**Product**
A bare frame kit for a quadcopter flown by first-person view (FPV) on 7-inch propellers.

**Who and why**
- Training clubs and home builders. They fit out, wire and strip a frame several times on the bench, then want to fly it.
- Crashes break frames, so repairs must be quick and cheap.

**Must fit**
- Four propellers, 178 mm across, at least 5 mm from each other and from the body
- Motors: four M3 screws on a 16 to 19 mm circle; shaft end and clip 7 mm across, 2.5 mm below the base
- Boards: 30.5 mm square M3 and 20 mm square M2; main stack up to 16 mm tall
- Camera: 22 mm wide and high, M2 side screws, tilting from 0 to 40° upward
- Battery: up to 500 g, held by a strap up to 20 mm wide

**Targets**
- Thrust: 19 N at each motor, complete craft about 1 kg
- Motor rise at full thrust: 2 mm at most
- Kit mass: 160 g at most
- Size without propellers, for the carrying case: 320 mm wide, 240 mm long, 40 mm high
- Propellers stay out of the camera's view for 25° either side of straight ahead, seen from above
- A broken arm comes off with the boards left in place
- One hex key for all the frame's screws
- Use outdoors, on damp grass

**Volume and cost**
- 5,000 kits a year
- Works cost: 20 euros a kit at most. If targets conflict, cost and mass come first; report what is lost.

**Making**
We have machining, turning, sheet-metal, printing and assembly departments. Regular suppliers cover mouldings, castings, extrusions, composites, springs, finishes and fasteners.

# The design

**What the brief loads**

Each motor lifts with 19 N at the end of a long arm, so bending at the arm's root governs the structure. Full thrust is 76 N on a 1 kg craft. A 500 g battery therefore presses on its support with 76 × 0.5 / 1 = 38 N.

**Where the rotors go**

A square layout is the obvious start. The smallest one that keeps propellers 5 mm apart has motors 183 mm apart. With the camera 56.5 mm ahead of the centre, the front propellers then come within 4° of straight ahead. The largest square that fits the 240 mm length gives only 15°, so both fail the 25° target.

I stretch the layout sideways instead. The motors sit at x = ±127.3 and y = ±92.8 mm, a 315 mm diagonal. Front and rear propellers pass with 185.6 − 178 = 7.6 mm between them, and the clear view is 32° to each side. The nearest part of the body is 25 mm from a propeller.

**Separate arms between two plates**

A bottom plate with arms cut in one piece needs the fewest parts, but one broken arm scraps the plate and means removing every board. Four separate arms, clamped between a lower and an upper plate, cost eight screws and save both. The root is cut to the craft's centre planes, so arms come in two mirrored pairs.

The two plates are staggered. The lower one runs forward under the camera, and the upper one runs back under the rear board. With 20 mm posts at the rear, the front bay is 20 + 2.5 + 5.5 = 28 mm high. Two full-length plates would leave 20 mm there, too low for a 22 mm camera. Raising the whole deck by 8 mm, to give the camera the same room to tilt, would make the frame 44 mm high, over the limit.

**Arm material: cost, mass and stiffness collide**

The arm is 5.5 mm thick and widens from about 9 mm near the motor to 12.5 mm near the root. Its weakest section is at the outer screw, 128 mm from the rotor. The moment is 19 × 128 = 2,430 N·mm. The net section is 13.4 × 5.5² / 6 = 68 mm³, so the stress is 36 MPa.

Three materials come into question:

- Aluminium is stiff enough. Four arms of about 12 cm³ would weigh about 130 g, which leaves 30 g for everything else.
- Carbon-epoxy is light and stiff, but the sheet costs many times as much as phenolic and would use up most of the 20 euros.
- Phenolic laminate meets cost and mass and carries 36 MPa, but its modulus is only about 8 GPa. The motor would rise 19 × 128³ / (3 × 8,000 × 160) = about 10 mm.

Thickening phenolic arms until the rise is 2 mm takes about 9.5 mm and adds some 50 g, which breaks the mass limit. The brief puts cost and mass first, but clubs will fly the frame, and a craft this soft can go out of control and strike someone. The arms, the key between them and both clamping plates are therefore carbon-epoxy, with fibres running along each arm. At 60 GPa the motor rises 19 × 128³ / (3 × 60,000 × 160) = about 1.4 mm. The top plate and side plates hold no arm and stay phenolic, which saves cost.

**The clamp at the roots**

Each arm has two M3 screws, 18 mm apart. The outer one passes through lower plate, arm and upper plate into a press nut. The inner one ends in a nut sunk in the root. This keeps the space under the boards free and lets the arm be hung on the lower plate first.

The plates' mid-planes are 8 mm apart, so full thrust asks 2,430 / 8 = 304 N of shear at each. At 1 N·m a screw pulls about 1 / (0.2 × 0.003) = 1,670 N, which gives about 330 N of friction at a coefficient of 0.2. The upper plate has one screw per arm, too little in hand on an assumed coefficient; the lower has two. The nut's flange would then press on the laminate at about 165 MPa, and the epoxy in it can creep under that.

The roots therefore back the clamp up. They butt against each other and a 6 × 9 mm centre key with 0.05 mm of play, so that they share the compression with the upper plate.

**Boards, camera and battery**

Four M3 studs on the 30.5 mm square are pressed into the upper plate from below. Loose screws would turn with the nuts and could drop when an arm is out. The studs reach 15.6 mm above the plate. Countersunk 20 mm patterns sit at the centre and at the rear.

Two 2 mm side plates stand 22 mm apart, face to face. Each has an M2 pivot hole and a curved slot for 45° of tilt. Their shoulders are 0.08 mm taller than the 28 mm posts, so the top plate's screws clamp them and the tabs only locate.

The battery lies on the top plate, clear of the ground. The strap passes round the plate between posts that leave 53 mm free. A 2 mm rubber pad stands 0.35 mm above the 1.65 mm screw heads, so the battery rests on rubber.

**How the parts are made**

All plates, arms and the key are cut from sheet on a CNC machine, with holes and windows first and the outline last. Punching would need a die for each outline, and the blind pockets would still have to be milled. No inside corner is tighter than 0.6 mm radius, so a 1.2 mm cutter reaches them all. The arms are laid out along the fibres of the carbon-epoxy sheet, and its harmful dust is drawn off at the cutter.

The eight posts are turned from 5 mm aluminium 6061-T6 bar, tapped M3 and anodised against damp. The front four are knurled. The EPDM pad is compression moulded, which forms outline, windows and tread together. Screws, press nuts and studs are bought.

**Wiring**

Motor leads run along the arms, whose outline edges are chamfered 0.3 mm, and enter through the open sides. On carbon-epoxy, which conducts, a chafed lead can short, so the kit's leaflet must tell builders to sleeve the leads where they touch the arms or clamping plates. The battery lead passes through a deck window. Tie slots at the tail hold aerial leads.

**Assembly and repair**

1. Press the nuts into the arms, and nuts and studs into the upper plate. If the central 20 mm pattern is used, its M2 screws go in now, because the arm roots cover their heads later.
2. Hang the arms on the lower plate by their inner screws and drop in the key.
3. Add the upper plate and outer screws, push the arms home and tighten.
4. Fit the posts and stand the side plates in their slots.
5. Screw down the top plate and stick on the pad.

To change an arm, take out its two screws from below, slacken the others a turn and pull it outward. Its motor leads must be released, but the boards stay on their studs.

**Check against the brief**

- Propeller gaps of 5 mm: met, at rest 7.6 mm between propellers and 25 mm to the body. At full thrust the arm ends tilt inward by 19 × 128² / (2 × 60,000 × 160) = 0.016 rad. With hubs 20 mm above the arms, that takes about 0.4 mm from the gap between front and rear propellers, so about 7.2 mm is left under thrust. Phenolic arms would lose 2.7 mm and keep 4.9 mm, just short of the target.
- Motor interface: met, with slots for 16 to 19 mm circles and a recess 7.5 mm across and 3 mm deep.
- Board patterns: met. A 16 mm stack has room in the 20 mm bay, but the studs end at 15.6 mm, so the top board's nuts must sit below that.
- Camera width: met, 22 mm. The slots give 45° of tilt; the camera body's clearance through that swing is to be tested. The lower edge of a body centred on its two screws swings (11 + 3) × sin 40° = 9 mm forward, and the posts stand 10 mm ahead of the pivot. Pivot and slot must move back for any body that reaches more than about 1 mm ahead of its screws.
- Battery and strap: met for room, 53 mm for a 20 mm strap; grip in hard manoeuvres is to be tested. At mid-span, 38 N bends the top plate with 38 × 58.5 / 4 = 556 N·mm. On about 20 mm of net width that is 42 MPa, which phenolic carries.
- 19 N thrust: arm stress is 36 MPa, against several hundred for carbon-epoxy along its fibres. The clamp's hold after creep is to be tested, and the screw torque must be set from that. If the upper plate slips, its nuts need wider flanges.
- Motor rise of 2 mm: not shown yet. The arm's own bending gives about 1.4 mm, at a higher cost than phenolic, which would rise about 10 mm and not be fit to fly. The 1.4 mm leaves out the give of the clamp: a root that slips 0.035 mm to close its play adds 0.035 / 8 × 128 = about 0.6 mm, which uses up the limit. The rise must be measured at full thrust before release, and the play cut if it is over 2 mm.
- Mass of 160 g: met by the drawn sizes, about 152 g. Sheet tolerances can use up the 8 g in hand, so a kit must be weighed before release. Of the 152 g, carbon-epoxy adds about 65 cm³ × 0.2 g/cm³ = 13 g over phenolic.
- Size: met for the bare frame, 287 × 212 × 36 mm.
- Clear view of 25°: met, 32°.
- Arm change with boards in place: met, as only two screws come out and the boards stay on pressed-in studs.
- One hex key: met, 2 mm for all 24 screws. They turn in metal threads, so the frame can be stripped repeatedly.
- Damp grass: to be tested, since phenolic takes up water at cut edges and blackened steel screws can rust, the sooner where they touch carbon-epoxy, as 16 of the 24 do. The aluminium posts can corrode there too, where their anodising is worn. The steel parts must therefore change to stainless, the cut edges be sealed, and the posts' ends and threads be coated with a sealing paste; none of this is in the model yet.
- 20 euros: not costed, so counted as missed for now. Phenolic top and side plates, cutting without dies and standard fasteners serve it. Carbon-epoxy works against it and may break it, so the kit must be priced with that sheet before release and, if it then costs more than 20 euros, the buyer asked whether the limit can rise. A spare arm's price and the machine hours for 5,000 kits, or 50,000 cut pieces, a year are still to be worked out.

design.py (build123d, millimetres) builds the pieces and their assembly, and ends with product, the parts list, where each made piece names the folder of its shop programs. Its other words: bodies: what moves as one, the first standing still; joins: how the copies of a body hold; order: each copy with the way it comes from, and how far; hosted: borne by the machine named in part_of; part_of: the larger machine; carries: the load of its use; yearly: how many are made in a year; spec: the ratings, loads, sizes and flows of such a product; tools: tool points with their payload.

FILE: design.py
"""7-inch FPV quadcopter frame: a bare kit of laminate plates, standoffs, screws and a battery pad.

+x is the craft's right, +y its front. Outlines are corners (x, y, radius), listed for one half.
A corner is where two straight edges would meet, before it is rounded.
"""

import math

from build123d import *


# Sheets
LAMINATE = "phenolic laminate"  # top plate and side plates
STIFF_LAMINATE = "carbon fibre epoxy laminate"  # arms, key and both clamping plates; fibres run along each arm
ARM_T = 5.5  # a kit's four arms and its key come from one sheet, so that they clamp evenly
BOTTOM_T = 2.5
TOP_T = 2
SIDE_T = 2
LEAD_IN = 0.3
ROOT_PLAY = 0.05  # between arm roots and across the key; an arm closes its share in 0.035, within its screw holes' play

# Screws: ISO 7380 button heads, M3
M3 = 3
M3_PITCH = 0.5
M3_HOLE = 3.2
M3_CLOSE_HOLE = 3.1  # in the arms
M2_HOLE = 2.2
SOCKET_AF, SOCKET_DEPTH = 2, 1.1
BUTTON_D, BUTTON_H, BUTTON_RIM, BUTTON_TOP = 5.7, 1.65, 0.3, 2.7
OUTER_SCREW_L = 12
INNER_SCREW_L = 6
STANDOFF_SCREW_L = 8

# Press nuts: broaching type KF2-M3
KNURL_BITE = 0.05  # on the diameter; a real knurl is 0.4 over its seat and broaches its own splines there
NUT_D, NUT_H = 5.56, 1.5
NUT_MOUTH = 0.25
NUT_SEAT_D = 4.25  # the nut asks for a sharp-edged hole of 4.22 to 4.30
NUT_SHANK_D = NUT_SEAT_D + KNURL_BITE
NUT_SHANK_L = 1.5

# Stack screws: broaching studs, type KFH-M3, pressed into the upper plate from below; the knurl holds them against the boards' lock nuts
STUD_L = 18
STUD_HEAD_D, STUD_HEAD_H = 4.6, 0.5
STUD_SEAT_D = 3.05  # the stud asks for a sharp-edged hole of 3.00 to 3.08 in 1.6 of laminate or more
STUD_KNURL_D = STUD_SEAT_D + KNURL_BITE
STUD_KNURL_L, STUD_PLAIN_L = 1.65, 2.3  # from under the head
STUD_POCKET_D, STUD_POCKET_DEPTH = 5, 0.6  # deeper than the head, so that the plate lies flat on the arms

# Rotor axes
DIAGONAL = 315
DIAGONAL_ANGLE = 36.1  # from +x
ARM_ANGLE = 34.5  # from +x
MOTOR = Vector(DIAGONAL / 2, 0).rotate(Axis.Z, DIAGONAL_ANGLE)

# Arm: origin on the rotor axis, +x outward
MOTOR_CIRCLES = (16, 19)  # M3 bolt circles of 22xx to 28xx motors
MOTOR_SLOT_W = M3_HOLE
RECESS_D = 7.5
RECESS_DEPTH = 3
TIP_HOLE_X, TIP_HOLE_D = 12, 5.5
NOSE_R = 6.5
OUTER_SCREW_X, INNER_SCREW_X = -128, -146
ROOT_W = 16.5
ARM_FLANK = [(7.5, 10.5, 4), (1, 9.3, 14), (-7.3, 11.8, 4), (-17.5, 4.4, 24), (-113, 6.2, 60), (-127, ROOT_W / 2, 20)]
ROOT_R = 0.5
NUT_POCKET_D, NUT_POCKET_DEPTH = 6, 3.5  # the inner nut lies sunk in the root
KEY_W, KEY_L, KEY_R = 6, 9, 1.5  # centre key between the four roots

# Body
STANDOFF_MATERIAL = "aluminium 6061-T6"
STANDOFF_D = 5
STANDOFF_X = 12
STANDOFF_NEAR_Y, STANDOFF_FAR_Y = 29.25, 69
REAR_STANDOFF_L = 20
FRONT_STANDOFF_L = REAR_STANDOFF_L + BOTTOM_T + ARM_T
STANDOFF_THREAD_L = 7.5
STANDOFF_CORE_D = M3 - M3_PITCH
STANDOFF_DRILL_L = 11  # from each end
STANDOFF_CHAMFER = 0.2
STANDOFF_KNURL = 0.15  # depth of the fine diamond knurl along the front standoffs; it is rolled on, and drawn plain
KNURL_RISE = 0.3  # the most that its crests stand above the bar
RIM = 3.5  # from a standoff's axis to the plate's edge
HALF_W = STANDOFF_X + RIM
LOBE_R = 6.3
STACK_PITCH = 30.5  # flight controller pattern 30.5 x 30.5, M3
BOARD_PITCH, BOARD_SINK = 20, 4.2  # board pattern 20 x 20, countersunk M2
REAR_BOARD_Y = -(STANDOFF_NEAR_Y + STANDOFF_FAR_Y) / 2

# Tabs of the side plates, and their slots
TAB_L = 5
TAB_PLAY = 0.1  # over the tab's length and over the sheet's measured thickness
TAB_ROOT_R = 0.6  # lies within the slot's lead-in
SLOT_W, SLOT_L = SIDE_T + TAB_PLAY, TAB_L + TAB_PLAY
SLOT_LEAD_IN, SLOT_LEAD_R = 0.6, 1  # on the face that the tab enters
FRONT_TAB_Y, REAR_TAB_Y = 61.5, 36.5
RELIEF_W, RELIEF_L = 1.2, 4

# Lower plate
LOWER_NOSE = [(0, 74.5, 50), (HALF_W, 72, 3), (HALF_W, 40, 32)]
LOWER_WAIST = (15.2, 3.7, 2.5)
LOWER_FORK = [(11.5, -23.7, 20), (0, -14.2, 2)]
LOWER_WINDOWS = [
    [(0, 15.6, 1.5), (5.7, 20.3, 2), (3.6, 24.9, 2), (0, 26, 3)],
    [(0, 44.5, 1.3), (6.6, 62, 3), (0, 67.3, 4)],
]
LOWER_SIDE_WINDOWS = [[(4.2, 32.3, 0.8), (4.2, 41, 2), (9.2, 52.5, 0.8), (9.2, 37.8, 2)]]

# Upper plate
UPPER_FORK = (0, 16, 4)
UPPER_WAIST = (19, -1, 24)
UPPER_TAIL = [(HALF_W, -39, 32), (HALF_W, -72.3, 3), (4, -74.6, 1.5), (0, -68.7, 2.5)]
UPPER_WINDOWS = [
    [(0, -24.8, 1.5), (4.9, -28.8, 3), (4.8, -32, 1.5), (0, -33.6, 4)],
    [(0, -49, 1.2), (5.8, -63, 2), (0, -67, 4)],
]
UPPER_SIDE_WINDOWS = [[(4.3, -40.6, 0.8), (9.3, -45.5, 2), (9.3, -55.5, 0.8), (4.3, -46.5, 2)]]
TIE_W = 1.7
TAIL_TIE = (6, -69.3, 4, 0)  # x, y, length, angle
LOBE_TIE = (20.6, 8.7, 4, 60)

# Top plate and battery pad
TOP_NOTCH_Y, TOP_NOTCH_R = 58.5, 8
TOP_FLANK = [(HALF_W, 27, 25), (20.7, 14.5, 8), (16.3, 1, 30), (23, -15, 4), (HALF_W, -28, 20)]
TOP_TAIL = [(HALF_W, -72.5, 3), (7.5, -73.5, 2), (0, -62.5, 3.5)]
CAMERA_WINDOW = [(0, 35, 1.3), (8, 47.7, 3), (5.8, 52.4, 1.5), (0, 51, 15)]
DECK_WINDOW = [(0, -16.3, 1.5), (5.2, -24.5, 3), (3.2, -32.5, 10), (0, -39.8, 0.8)]
DECK_SIDE_WINDOWS = [
    [(4.3, 7.8, 0.8), (4.3, 25.4, 0.8), (12, 20.3, 1)],
    [(4.5, 0.7, 4), (12.4, 10.6, 0.8), (12.6, -4, 30), (16.5, -14.7, 2), (11.6, -22, 1.5), (4.5, -13, 6)],
    [(9.5, -33.7, 0.8), (9.5, -62.3, 1.2), (4.4, -57, 4), (4.4, -44.5, 8)],
]
PAD_MATERIAL = "rubber EPDM"
PAD_T = 2
PAD_OUTLINE = [
    (0, 33.5, 4), (6.5, 30, 2), (8.5, 24.8, 3), (16, 24, 2), (20.2, 14.5, 8), (15.8, 1, 30), (22.5, -15, 4), (16, -24.7, 3), (8.7, -26, 3),
    (8.7, -32.5, 3), (15.2, -35.3, 2), (15.2, -63.5, 2), (8.8, -65.7, 3), (7.7, -71, 0.8), (0, -62, 3.5),
]
TREAD_PITCH, TREAD_DEPTH, TREAD_GROOVE, TREAD_GROOVES = 1.5, 0.35, 0.7, 81

# Camera side plate: x is the craft's y, y the height above the lower plate
# The bay is 22 wide, for a 22 mm mini FPV camera with M2 side screws; a 19 mm micro camera needs a 1.5 mm spacer on each side.
SIDE_GAP = KNURL_RISE + 0.2  # to the standoffs' bar, so that the plate drops in past the crests of their knurl
SIDE_REAR = STANDOFF_NEAR_Y + STANDOFF_D / 2 + SIDE_GAP
SIDE_FRONT = STANDOFF_FAR_Y - STANDOFF_D / 2 - SIDE_GAP
SIDE_NIP = 0.08  # the shoulders stand this much taller than the standoffs, so that the front screws clamp the plate
SIDE_FOOT, SIDE_TOP = -SIDE_NIP / 2, FRONT_STANDOFF_L + SIDE_NIP / 2
SIDE_R = 0.4
SCALLOP = [(40.5, SIDE_FOOT, 1), (44.5, 3.8, 4), (50.5, 3.8, 8), (56, SIDE_FOOT, 3)]  # in the lower edge, and turned over in the upper one
FRONT_RECESS = [(SIDE_FRONT, 6, 4), (65, 8.5, 4)]  # lower half
REAR_RECESS = [(SIDE_REAR, 6.8, 1), (35.5, 8, 3), (38.7, 11.3, 2)]  # lower half
PIVOT = (56.5, 19)  # a camera with two M2 screws a side tilts about this hole; one with a single screw sits in the slot
TILT_R, TILT_ANGLE = 6, 45

# Heights
LOWER_Z = BUTTON_H
ARM_Z = LOWER_Z + BOTTOM_T
UPPER_Z = ARM_Z + ARM_T
BAY_Z = UPPER_Z + BOTTOM_T
TOP_Z = BAY_Z + REAR_STANDOFF_L
DECK_Z = TOP_Z + TOP_T


def pair(x, y):
    return [(x, y), (-x, y)]


def four(x, y):
    return pair(x, y) + pair(x, -y)


def from_arm(x):
    """Where a point of the front right arm's centre line lies in the craft."""
    point = MOTOR + Vector(x, 0).rotate(Axis.Z, ARM_ANGLE)
    return point.X, point.Y


def to_arm(x, y):
    """Where a point of the craft lies on the front right arm."""
    point = (Vector(x, y) - MOTOR).rotate(Axis.Z, -ARM_ANGLE)
    return point.X, point.Y


OUTER_SCREW, INNER_SCREW = from_arm(OUTER_SCREW_X), from_arm(INNER_SCREW_X)
OUTER_SCREWS, INNER_SCREWS = four(*OUTER_SCREW), four(*INNER_SCREW)
FRONT_STANDOFFS = pair(STANDOFF_X, STANDOFF_NEAR_Y) + pair(STANDOFF_X, STANDOFF_FAR_Y)
REAR_STANDOFFS = [(x, -y) for x, y in FRONT_STANDOFFS]
STACK_SCREWS = four(STACK_PITCH / 2, STACK_PITCH / 2)
BOARD_HOLES = [(x, y + at) for at in (0, REAR_BOARD_Y) for x, y in four(BOARD_PITCH / 2, BOARD_PITCH / 2)]
LOWER_TABS = pair(STANDOFF_X, FRONT_TAB_Y)
TOP_TABS = LOWER_TABS + pair(STANDOFF_X, REAR_TAB_Y)


def flipped(corners):
    return [(-x, y, r) for x, y, r in reversed(corners)]


def whole(half):
    """A half outline and its mirror image across the centre line."""
    return half + flipped([corner for corner in half if corner[0]])


def lobe(before, centre, radius, after):
    """The corner between two others whose rounding is the given circle."""
    centre = Vector(centre)
    a, b = Vector(before[:2]) - centre, Vector(after[:2]) - centre
    way = -math.copysign(1, a.cross(b).Z)
    n = a.normalized().rotate(Axis.Z, way * math.degrees(math.acos(radius / a.length)))
    m = b.normalized().rotate(Axis.Z, -way * math.degrees(math.acos(radius / b.length)))
    corner = centre + (n + m) * radius / (1 + n.dot(m))
    return corner.X, corner.Y, radius


def rounded(*outlines):
    """A sketch with a face for each list of corners."""
    with BuildSketch() as sketch:
        for corners in outlines:
            with BuildLine():
                FilletPolyline([c[:2] for c in corners], radius=[c[2] for c in corners], close=True)
            make_face()
    return sketch.sketch


def windows(on_centre, at_sides):
    return rounded(*map(whole, on_centre), *at_sides, *map(flipped, at_sides))


def tab_slots(places):
    """Slots for the side plates' tabs, relieved across both ends."""
    with BuildSketch() as sketch:
        with Locations(places):
            Rectangle(SLOT_W, SLOT_L)
            with GridLocations(0, SLOT_L - RELIEF_W, 1, 2):
                SlotOverall(RELIEF_L, RELIEF_W)
    return sketch.sketch


def slot_lead_in():
    """The funnel at a tab slot's mouth, narrowing upward."""
    with BuildPart() as funnel:
        with BuildSketch():
            RectangleRounded(SLOT_W + 2 * SLOT_LEAD_IN, SLOT_L + 2 * SLOT_LEAD_IN, SLOT_LEAD_R)
        extrude(amount=SLOT_LEAD_IN + LEAD_IN, taper=45)
    return funnel.part


def arm_outline():
    # The root ends on the craft's two centre planes, against its neighbours, and is notched for the key
    gap, slope = ROOT_PLAY / 2, math.radians(ARM_ANGLE)
    crossing = MOTOR.Y - MOTOR.X * math.tan(slope)
    side = ROOT_W / 2 / math.cos(slope)
    notch_x, notch_y = KEY_W / 2 + gap, KEY_L / 2 + gap
    root = [
        (gap, crossing + side + gap * math.tan(slope), ROOT_R),
        (gap, notch_y, ROOT_R),
        (notch_x, notch_y, KEY_R + gap),
        (notch_x, gap, ROOT_R),
        ((side - crossing + gap) / math.tan(slope), gap, ROOT_R),
    ]
    other_flank = [(x, -y, r) for x, y, r in reversed(ARM_FLANK)]
    nose = lobe(other_flank[-1], (TIP_HOLE_X, 0), NOSE_R, ARM_FLANK[0])
    return [nose, *ARM_FLANK, *[(*to_arm(x, y), r) for x, y, r in root], *other_flank]


def lower_outline():
    x, y = OUTER_SCREW
    front, rear = lobe(LOWER_NOSE[-1], (x, y), LOBE_R, LOWER_WAIST), lobe(LOWER_WAIST, (x, -y), LOBE_R, LOWER_FORK[0])
    return whole([*LOWER_NOSE, front, LOWER_WAIST, rear, *LOWER_FORK])


def upper_outline():
    x, y = OUTER_SCREW
    front, rear = lobe(UPPER_FORK, (x, y), LOBE_R, UPPER_WAIST), lobe(UPPER_WAIST, (x, -y), LOBE_R, UPPER_TAIL[0])
    return whole([UPPER_FORK, front, UPPER_WAIST, rear, *UPPER_TAIL])


def top_outline():
    inside, tip, ear_r = STANDOFF_X - RIM, STANDOFF_FAR_Y + RIM, RIM - 0.5
    return whole([(inside, TOP_NOTCH_Y, TOP_NOTCH_R), (inside, tip, ear_r), (HALF_W, tip, ear_r), *TOP_FLANK, *TOP_TAIL])


def side_outline():
    def tab(at, foot, tip):
        rear, front = at - TAB_L / 2, at + TAB_L / 2
        return [(rear, foot, TAB_ROOT_R), (rear, tip, SIDE_R), (front, tip, SIDE_R), (front, foot, TAB_ROOT_R)]

    def turned_over(corners):
        return [(x, FRONT_STANDOFF_L - y, r) for x, y, r in corners]

    reach = FRONT_STANDOFF_L + TOP_T
    lower = [(SIDE_REAR, SIDE_FOOT, SIDE_R), *SCALLOP, *tab(FRONT_TAB_Y, SIDE_FOOT, -BOTTOM_T), (SIDE_FRONT, SIDE_FOOT, SIDE_R)]
    upper = [(SIDE_REAR, SIDE_TOP, SIDE_R), *tab(REAR_TAB_Y, SIDE_TOP, reach), *turned_over(SCALLOP), *tab(FRONT_TAB_Y, SIDE_TOP, reach), (SIDE_FRONT, SIDE_TOP, SIDE_R)]
    return [*lower, *FRONT_RECESS, *turned_over(FRONT_RECESS)[::-1], *upper[::-1], *turned_over(REAR_RECESS), *REAR_RECESS[::-1]]


def motor_slots():
    small, large = MOTOR_CIRCLES
    with BuildSketch() as sketch:
        with PolarLocations((small + large) / 4, 4, start_angle=45):
            SlotCenterToCenter((large - small) / 2, MOTOR_SLOT_W)
    return sketch.sketch


def tie_slots():
    with BuildSketch() as sketch:
        for x, y, length, angle in (TAIL_TIE, LOBE_TIE):
            with Locations((x, y)):
                SlotOverall(length, TIE_W, rotation=angle)
        mirror(about=Plane.YZ)
    return sketch.sketch


def tilt_slot():
    with BuildSketch() as sketch:
        with BuildLine(mode=Mode.PRIVATE) as swing:
            CenterArc(PIVOT, TILT_R, -90, TILT_ANGLE)
        SlotArc(swing.wire(), M2_HOLE)
    return sketch.sketch


UP = (0, 0, 1)
ON_FLOOR = (Align.CENTER, Align.CENTER, Align.MIN)
HANGING = (Align.CENTER, Align.CENTER, Align.MAX)
UNDERSIDE = Plane(origin=(0, 0, 0), x_dir=(-1, 0, 0), z_dir=(0, 0, -1))


def led_in_hole(d, depth=None):
    CounterSinkHole(d / 2, d / 2 + LEAD_IN, depth, 90)


def make_right_hand_arm():
    """Front right and rear left."""
    with BuildPart() as arm:
        extrude(rounded(arm_outline()), ARM_T, dir=UP)
        chamfer(arm.faces().filter_by(Plane.XY).edges(), LEAD_IN)
        extrude(motor_slots(), ARM_T, dir=UP, mode=Mode.SUBTRACT)
        with Locations((0, 0, ARM_T)):
            Hole(RECESS_D / 2, RECESS_DEPTH)
        with Locations((TIP_HOLE_X, 0, ARM_T)):
            Hole(TIP_HOLE_D / 2)
        with Locations(Plane((OUTER_SCREW_X, 0, 0), z_dir=UNDERSIDE.z_dir)):
            led_in_hole(M3_CLOSE_HOLE)
        with Locations((INNER_SCREW_X, 0, ARM_T)):
            led_in_hole(NUT_POCKET_D, NUT_POCKET_DEPTH)
            Hole(NUT_SEAT_D / 2)
    return arm.part


def make_left_hand_arm():
    """Front left and rear right."""
    with BuildPart() as arm:
        add(make_right_hand_arm())
        mirror(about=Plane.XZ, mode=Mode.REPLACE)
    return arm.part


def make_arm_key():
    with BuildPart() as key:
        with BuildSketch():
            RectangleRounded(KEY_W, KEY_L, KEY_R)
        extrude(amount=ARM_T)
        chamfer(key.faces().sort_by(Axis.Z)[0].edges(), LEAD_IN)
    return key.part


def make_lower_plate():
    funnel = slot_lead_in()
    with BuildPart() as plate:
        extrude(rounded(lower_outline()), BOTTOM_T, dir=UP)
        extrude(windows(LOWER_WINDOWS, LOWER_SIDE_WINDOWS), BOTTOM_T, dir=UP, mode=Mode.SUBTRACT)
        extrude(tab_slots(LOWER_TABS), BOTTOM_T, dir=UP, mode=Mode.SUBTRACT)
        with Locations((0, 0, BOTTOM_T)), Locations(UNDERSIDE), Locations(LOWER_TABS):
            add(funnel, mode=Mode.SUBTRACT)
        with Locations(UNDERSIDE), Locations(OUTER_SCREWS + INNER_SCREWS + FRONT_STANDOFFS):
            led_in_hole(M3_HOLE)
    return plate.part


def make_upper_plate():
    with BuildPart() as plate:
        extrude(rounded(upper_outline()), BOTTOM_T, dir=UP)
        extrude(windows(UPPER_WINDOWS, UPPER_SIDE_WINDOWS), BOTTOM_T, dir=UP, mode=Mode.SUBTRACT)
        extrude(tie_slots(), BOTTOM_T, dir=UP, mode=Mode.SUBTRACT)
        with Locations(OUTER_SCREWS):
            Hole(NUT_SEAT_D / 2)
        with Locations(UNDERSIDE):
            with Locations(REAR_STANDOFFS):
                led_in_hole(M3_HOLE)
            with Locations(STACK_SCREWS):
                CounterBoreHole(STUD_SEAT_D / 2, STUD_POCKET_D / 2, STUD_POCKET_DEPTH)
            chamfer(plate.edges(Select.LAST).group_by(Axis.Z)[0], LEAD_IN)
            with Locations(BOARD_HOLES):
                CounterSinkHole(M2_HOLE / 2, BOARD_SINK / 2, counter_sink_angle=90)
    return plate.part


def make_top_plate():
    funnel = slot_lead_in()
    with BuildPart() as plate:
        extrude(rounded(top_outline()), TOP_T, dir=UP)
        extrude(windows([CAMERA_WINDOW, DECK_WINDOW], DECK_SIDE_WINDOWS), TOP_T, dir=UP, mode=Mode.SUBTRACT)
        extrude(tab_slots(TOP_TABS), TOP_T, dir=UP, mode=Mode.SUBTRACT)
        with Locations(TOP_TABS):
            add(funnel, mode=Mode.SUBTRACT)
        with Locations((0, 0, TOP_T)), Locations(FRONT_STANDOFFS + REAR_STANDOFFS):
            led_in_hole(M3_HOLE)
    return plate.part


def make_camera_side_plate():
    with BuildPart() as plate:
        extrude(rounded(side_outline()), SIDE_T, dir=UP)
        extrude(tilt_slot(), SIDE_T, dir=UP, mode=Mode.SUBTRACT)
        with Locations(PIVOT):
            Hole(M2_HOLE / 2)
    return plate.part


def standoff(length):
    with BuildPart() as post:
        Cylinder(STANDOFF_D / 2, length, align=ON_FLOOR)
        chamfer(post.edges().filter_by(GeomType.CIRCLE), STANDOFF_CHAMFER)
        with Locations(Plane.XY.offset(length), Plane.XY.reverse()):
            CounterSinkHole(M3 / 2, M3 / 2 + STANDOFF_CHAMFER, STANDOFF_THREAD_L, 90)
            Hole(STANDOFF_CORE_D / 2, STANDOFF_DRILL_L)
    return post.part


def make_front_standoff():
    return standoff(FRONT_STANDOFF_L)


def make_rear_standoff():
    return standoff(REAR_STANDOFF_L)


def make_battery_pad():
    with BuildPart() as pad:
        extrude(rounded(whole(PAD_OUTLINE)), PAD_T, dir=UP)
        extrude(windows([DECK_WINDOW], DECK_SIDE_WINDOWS), PAD_T, dir=UP, mode=Mode.SUBTRACT)
        for angle in (45, -45):
            with BuildSketch(Plane.XZ.rotated((0, 0, angle))):
                with GridLocations(TREAD_PITCH, 0, TREAD_GROOVES, 1):
                    Polygon((0, PAD_T - TREAD_DEPTH), (TREAD_GROOVE, PAD_T + TREAD_DEPTH), (-TREAD_GROOVE, PAD_T + TREAD_DEPTH), align=None)
            extrude(amount=TREAD_GROOVES * TREAD_PITCH / 2, both=True, mode=Mode.SUBTRACT)
    return pad.part


def button_screw(length):
    with BuildPart() as screw:
        with BuildSketch(Plane.XZ):
            with BuildLine():
                Polyline(
                    (BUTTON_TOP / 2, BUTTON_H), (0, BUTTON_H), (0, -length), (M3 / 2 - LEAD_IN, -length),
                    (M3 / 2, LEAD_IN - length), (M3 / 2, 0), (BUTTON_D / 2, 0), (BUTTON_D / 2, BUTTON_RIM),
                )
                RadiusArc((BUTTON_D / 2, BUTTON_RIM), (BUTTON_TOP / 2, BUTTON_H), -BUTTON_D / 2)
            make_face()
        revolve(axis=Axis.Z)
        with BuildSketch(Plane.XY.offset(BUTTON_H)):
            RegularPolygon(SOCKET_AF / 2, 6, major_radius=False)
        extrude(amount=-SOCKET_DEPTH, mode=Mode.SUBTRACT)
    return screw.part


def make_outer_arm_screw():
    return button_screw(OUTER_SCREW_L)


def make_inner_arm_screw():
    return button_screw(INNER_SCREW_L)


def make_standoff_screw():
    return button_screw(STANDOFF_SCREW_L)


def make_stack_screw():
    with BuildPart() as screw:
        Cylinder(M3 / 2, STUD_L - STUD_HEAD_H, align=HANGING)
        chamfer(screw.edges().filter_by(GeomType.CIRCLE).sort_by(Axis.Z)[0], LEAD_IN)
        Cylinder(STUD_KNURL_D / 2, STUD_KNURL_L, align=HANGING)
        Cylinder(STUD_HEAD_D / 2, STUD_HEAD_H, align=ON_FLOOR)
    return screw.part


def make_press_nut():
    with BuildPart() as nut:
        Cylinder(NUT_D / 2, NUT_H, align=ON_FLOOR)
        Cylinder(NUT_SHANK_D / 2, NUT_SHANK_L, align=HANGING)
        rims = nut.edges().filter_by(GeomType.CIRCLE).sort_by(Axis.Z)
        chamfer([rims[0], rims[-1]], LEAD_IN)
        with Locations((0, 0, NUT_H)):
            CounterSinkHole(M3 / 2, M3 / 2 + NUT_MOUTH, counter_sink_angle=90)
    return nut.part


if __name__ == "__main__":
    right_hand_arm, left_hand_arm = make_right_hand_arm(), make_left_hand_arm()
    side_plate, front_standoff, rear_standoff = make_camera_side_plate(), make_front_standoff(), make_rear_standoff()
    outer_screw, inner_screw, standoff_screw = make_outer_arm_screw(), make_inner_arm_screw(), make_standoff_screw()
    stack_screw, nut = make_stack_screw(), make_press_nut()
    HEAD_DOWN = (180, 0, 0)
    assembly = Compound(children=[
        Location((0, 0, LOWER_Z)) * make_lower_plate(),  # Lower plate-1
        Location((MOTOR.X, MOTOR.Y, ARM_Z), (0, 0, ARM_ANGLE)) * right_hand_arm,  # Right-hand arm-1
        Location((-MOTOR.X, -MOTOR.Y, ARM_Z), (0, 0, 180 + ARM_ANGLE)) * right_hand_arm,  # Right-hand arm-2
        Location((-MOTOR.X, MOTOR.Y, ARM_Z), (0, 0, 180 - ARM_ANGLE)) * left_hand_arm,  # Left-hand arm-1
        Location((MOTOR.X, -MOTOR.Y, ARM_Z), (0, 0, -ARM_ANGLE)) * left_hand_arm,  # Left-hand arm-2
        Location((0, 0, ARM_Z)) * make_arm_key(),  # Arm key-1
        Location((0, 0, UPPER_Z)) * make_upper_plate(),  # Upper plate-1
        *[Location((x, y, UPPER_Z - NUT_POCKET_DEPTH)) * nut for x, y in INNER_SCREWS],  # Press nut
        *[Location((x, y, BAY_Z)) * nut for x, y in OUTER_SCREWS],  # Press nut
        *[Location((x, y, LOWER_Z), HEAD_DOWN) * inner_screw for x, y in INNER_SCREWS],  # Inner arm screw
        *[Location((x, y, LOWER_Z), HEAD_DOWN) * outer_screw for x, y in OUTER_SCREWS],  # Outer arm screw
        *[Location((x, y, UPPER_Z + STUD_POCKET_DEPTH), HEAD_DOWN) * stack_screw for x, y in STACK_SCREWS],  # Stack screw
        *[Location((x, y, ARM_Z)) * front_standoff for x, y in FRONT_STANDOFFS],  # Front standoff
        *[Location((x, y, BAY_Z)) * rear_standoff for x, y in REAR_STANDOFFS],  # Rear standoff
        *[Location((x, y, LOWER_Z), HEAD_DOWN) * standoff_screw for x, y in FRONT_STANDOFFS],  # Standoff screw
        *[Location((x, y, UPPER_Z), HEAD_DOWN) * standoff_screw for x, y in REAR_STANDOFFS],  # Standoff screw
        *[Plane.YZ.location * Location((0, ARM_Z, x - SIDE_T / 2)) * side_plate for x in (STANDOFF_X, -STANDOFF_X)],  # Camera side plate
        Location((0, 0, TOP_Z)) * make_top_plate(),  # Top plate-1
        *[Location((x, y, DECK_Z)) * standoff_screw for x, y in FRONT_STANDOFFS + REAR_STANDOFFS],  # Standoff screw
        Location((0, 0, DECK_Z)) * make_battery_pad(),  # Battery pad-1
    ])


def copies(name, first, last):
    return [f"{name}-{n}" for n in range(first, last + 1)]


def laminate(folder, material=LAMINATE):
    return {"folder": folder, "material": material, "finish": "#38383a matte plastic"}


def tapped(mouth, end):
    return {"male": False, "d": M3, "pitch": M3_PITCH, "from": mouth, "to": end}


def standoff_threads(length):
    return [tapped((0, 0, 0), (0, 0, STANDOFF_THREAD_L)), tapped((0, 0, length), (0, 0, length - STANDOFF_THREAD_L))]


ARMS = ["Right-hand arm-1", "Left-hand arm-1", "Left-hand arm-2", "Right-hand arm-2"]  # in the order of four()
ABOVE, BELOW = {"from": [0, 0, 1], "travel": 40}, {"from": [0, 0, -1], "travel": 25}
THRUST = 19  # newtons, the peak of a 2807 motor with a 7-inch propeller
BATTERY_KG = 0.5  # 6 cells, 3300 mAh
FLYING_KG = 1  # with motors, boards, camera and battery; an estimate

# The kit is sold without motors, boards, camera, cables or battery: nothing in it moves, and it has no drives or supply rails.
# Thrust lifts an arm against the upper plate and its outer screw, and presses its root onto the lower plate.
# At the centre the butted roots share the compression with the upper plate; the lower plate takes the tension, through both screws.
# The standoffs and the top plate close the body into a box. The clamp's friction holds an arm sideways;
# under a harder blow its root bears on the key and its neighbours before its screws bear in their holes.
product = {
    "name": "7-inch FPV quadcopter frame",
    "part_of": "7-inch FPV quadcopter",
    "yearly": 5000,
    "pieces": {
        "Lower plate": laminate("lower_plate", STIFF_LAMINATE),
        "Right-hand arm": laminate("right_hand_arm", STIFF_LAMINATE),
        "Left-hand arm": laminate("left_hand_arm", STIFF_LAMINATE),
        "Arm key": laminate("arm_key", STIFF_LAMINATE),
        "Upper plate": laminate("upper_plate", STIFF_LAMINATE),
        "Camera side plate": laminate("camera_side_plate"),
        "Top plate": laminate("top_plate"),
        "Front standoff": {"folder": "front_standoff", "material": STANDOFF_MATERIAL, "finish": "#1c1c1e anodised aluminium", "threads": standoff_threads(FRONT_STANDOFF_L)},
        "Rear standoff": {"folder": "rear_standoff", "material": STANDOFF_MATERIAL, "finish": "#d0181c anodised aluminium", "threads": standoff_threads(REAR_STANDOFF_L)},
        "Battery pad": {"folder": "battery_pad", "material": PAD_MATERIAL, "finish": "#303030 rubber"},
        "Press nut": {
            "bought": "knurled broaching press nut KF2-M3", "material": "steel", "finish": "blackened steel", "grams": 0.3,
            "threads": [tapped((0, 0, NUT_H), (0, 0, -NUT_SHANK_L))],
        },
        "Inner arm screw": {"bought": f"ISO7380 M3x{INNER_SCREW_L}", "finish": "blackened steel"},
        "Outer arm screw": {"bought": f"ISO7380 M3x{OUTER_SCREW_L}", "finish": "blackened steel"},
        "Standoff screw": {"bought": f"ISO7380 M3x{STANDOFF_SCREW_L}", "finish": "blackened steel"},
        "Stack screw": {  # pressed fast in the upper plate; its thread goes through the quadcopter's boards into their nuts
            "bought": f"knurled broaching press-in stud M3x{STUD_L}, type KFH", "material": "steel", "finish": "blackened steel", "grams": 0.9, "hosted": True,
            "threads": [{"male": True, "d": M3, "pitch": M3_PITCH, "from": (0, 0, -STUD_PLAIN_L), "to": (0, 0, STUD_HEAD_H - STUD_L)}],
        },
    },
    "bodies": {"frame": ["Lower plate-1"]},
    "joins": [
        *[[nut, arm, "press"] for nut, arm in zip(copies("Press nut", 1, 4), ARMS)],
        *[[nut, "Upper plate-1", "press"] for nut in copies("Press nut", 5, 8)],
        *[[stud, "Upper plate-1", "press"] for stud in copies("Stack screw", 1, 4)],
        ["Battery pad-1", "Top plate-1", "glue"],  # a self-adhesive film under the pad, which is not drawn
    ],
    "order": [
        *[{"group": f"arm {n}", "steps": [{"put": [arm]}, {"put": [f"Press nut-{n}"], **ABOVE}]} for n, arm in enumerate(ARMS, 1)],
        {"group": "upper deck", "steps": [
            {"put": ["Upper plate-1"]},
            {"put": copies("Press nut", 5, 8), **ABOVE},
            {"put": copies("Stack screw", 1, 4), **BELOW},
        ]},
        {"put": ["Lower plate-1"]},
        *[step for n in range(1, 5) for step in ({"put": [f"@arm {n}"], **ABOVE}, {"put": [f"Inner arm screw-{n}"], **BELOW})],  # finger-tight until the outer screws are in
        {"put": ["Arm key-1"], **ABOVE},
        {"put": ["@upper deck"], **ABOVE},
        {"put": copies("Outer arm screw", 1, 4), **BELOW},  # the arms are pushed home against the key, then all eight screws are tightened
        {"put": copies("Front standoff", 1, 4), **ABOVE},
        {"put": copies("Standoff screw", 1, 4), **BELOW},
        {"put": copies("Rear standoff", 1, 4), **ABOVE},
        {"put": copies("Standoff screw", 5, 8), **BELOW},
        {"put": copies("Camera side plate", 1, 2), **ABOVE},  # each stands upright on its lower edge; its slot lets it lean less than would tip it
        {"put": ["Top plate-1"], **ABOVE},
        {"put": copies("Standoff screw", 9, 16), **ABOVE},
        {"put": ["Battery pad-1"], **ABOVE},
    ],
    "tools": [{"on": "Battery pad-1", "at": [0, 0, DECK_Z + PAD_T], "payload_kg": BATTERY_KG}],
    "carries": [{"on": ["Battery pad-1"], "newtons": round(4 * THRUST * BATTERY_KG / FLYING_KG)}],  # the battery at full thrust
    "spec": {
        "size": [285, 210, None],
        "grams": 152,
        "mates": [["Upper plate-1", f"holes {STACK_PITCH}"], ["Upper plate-1", f"holes {BOARD_PITCH}"]],
        "loads": [{"on": arm, "newtons": THRUST, "way": [0, 0, 1], "at": [x, y, UPPER_Z]} for arm, (x, y) in zip(ARMS, four(MOTOR.X, MOTOR.Y))],
    },
}
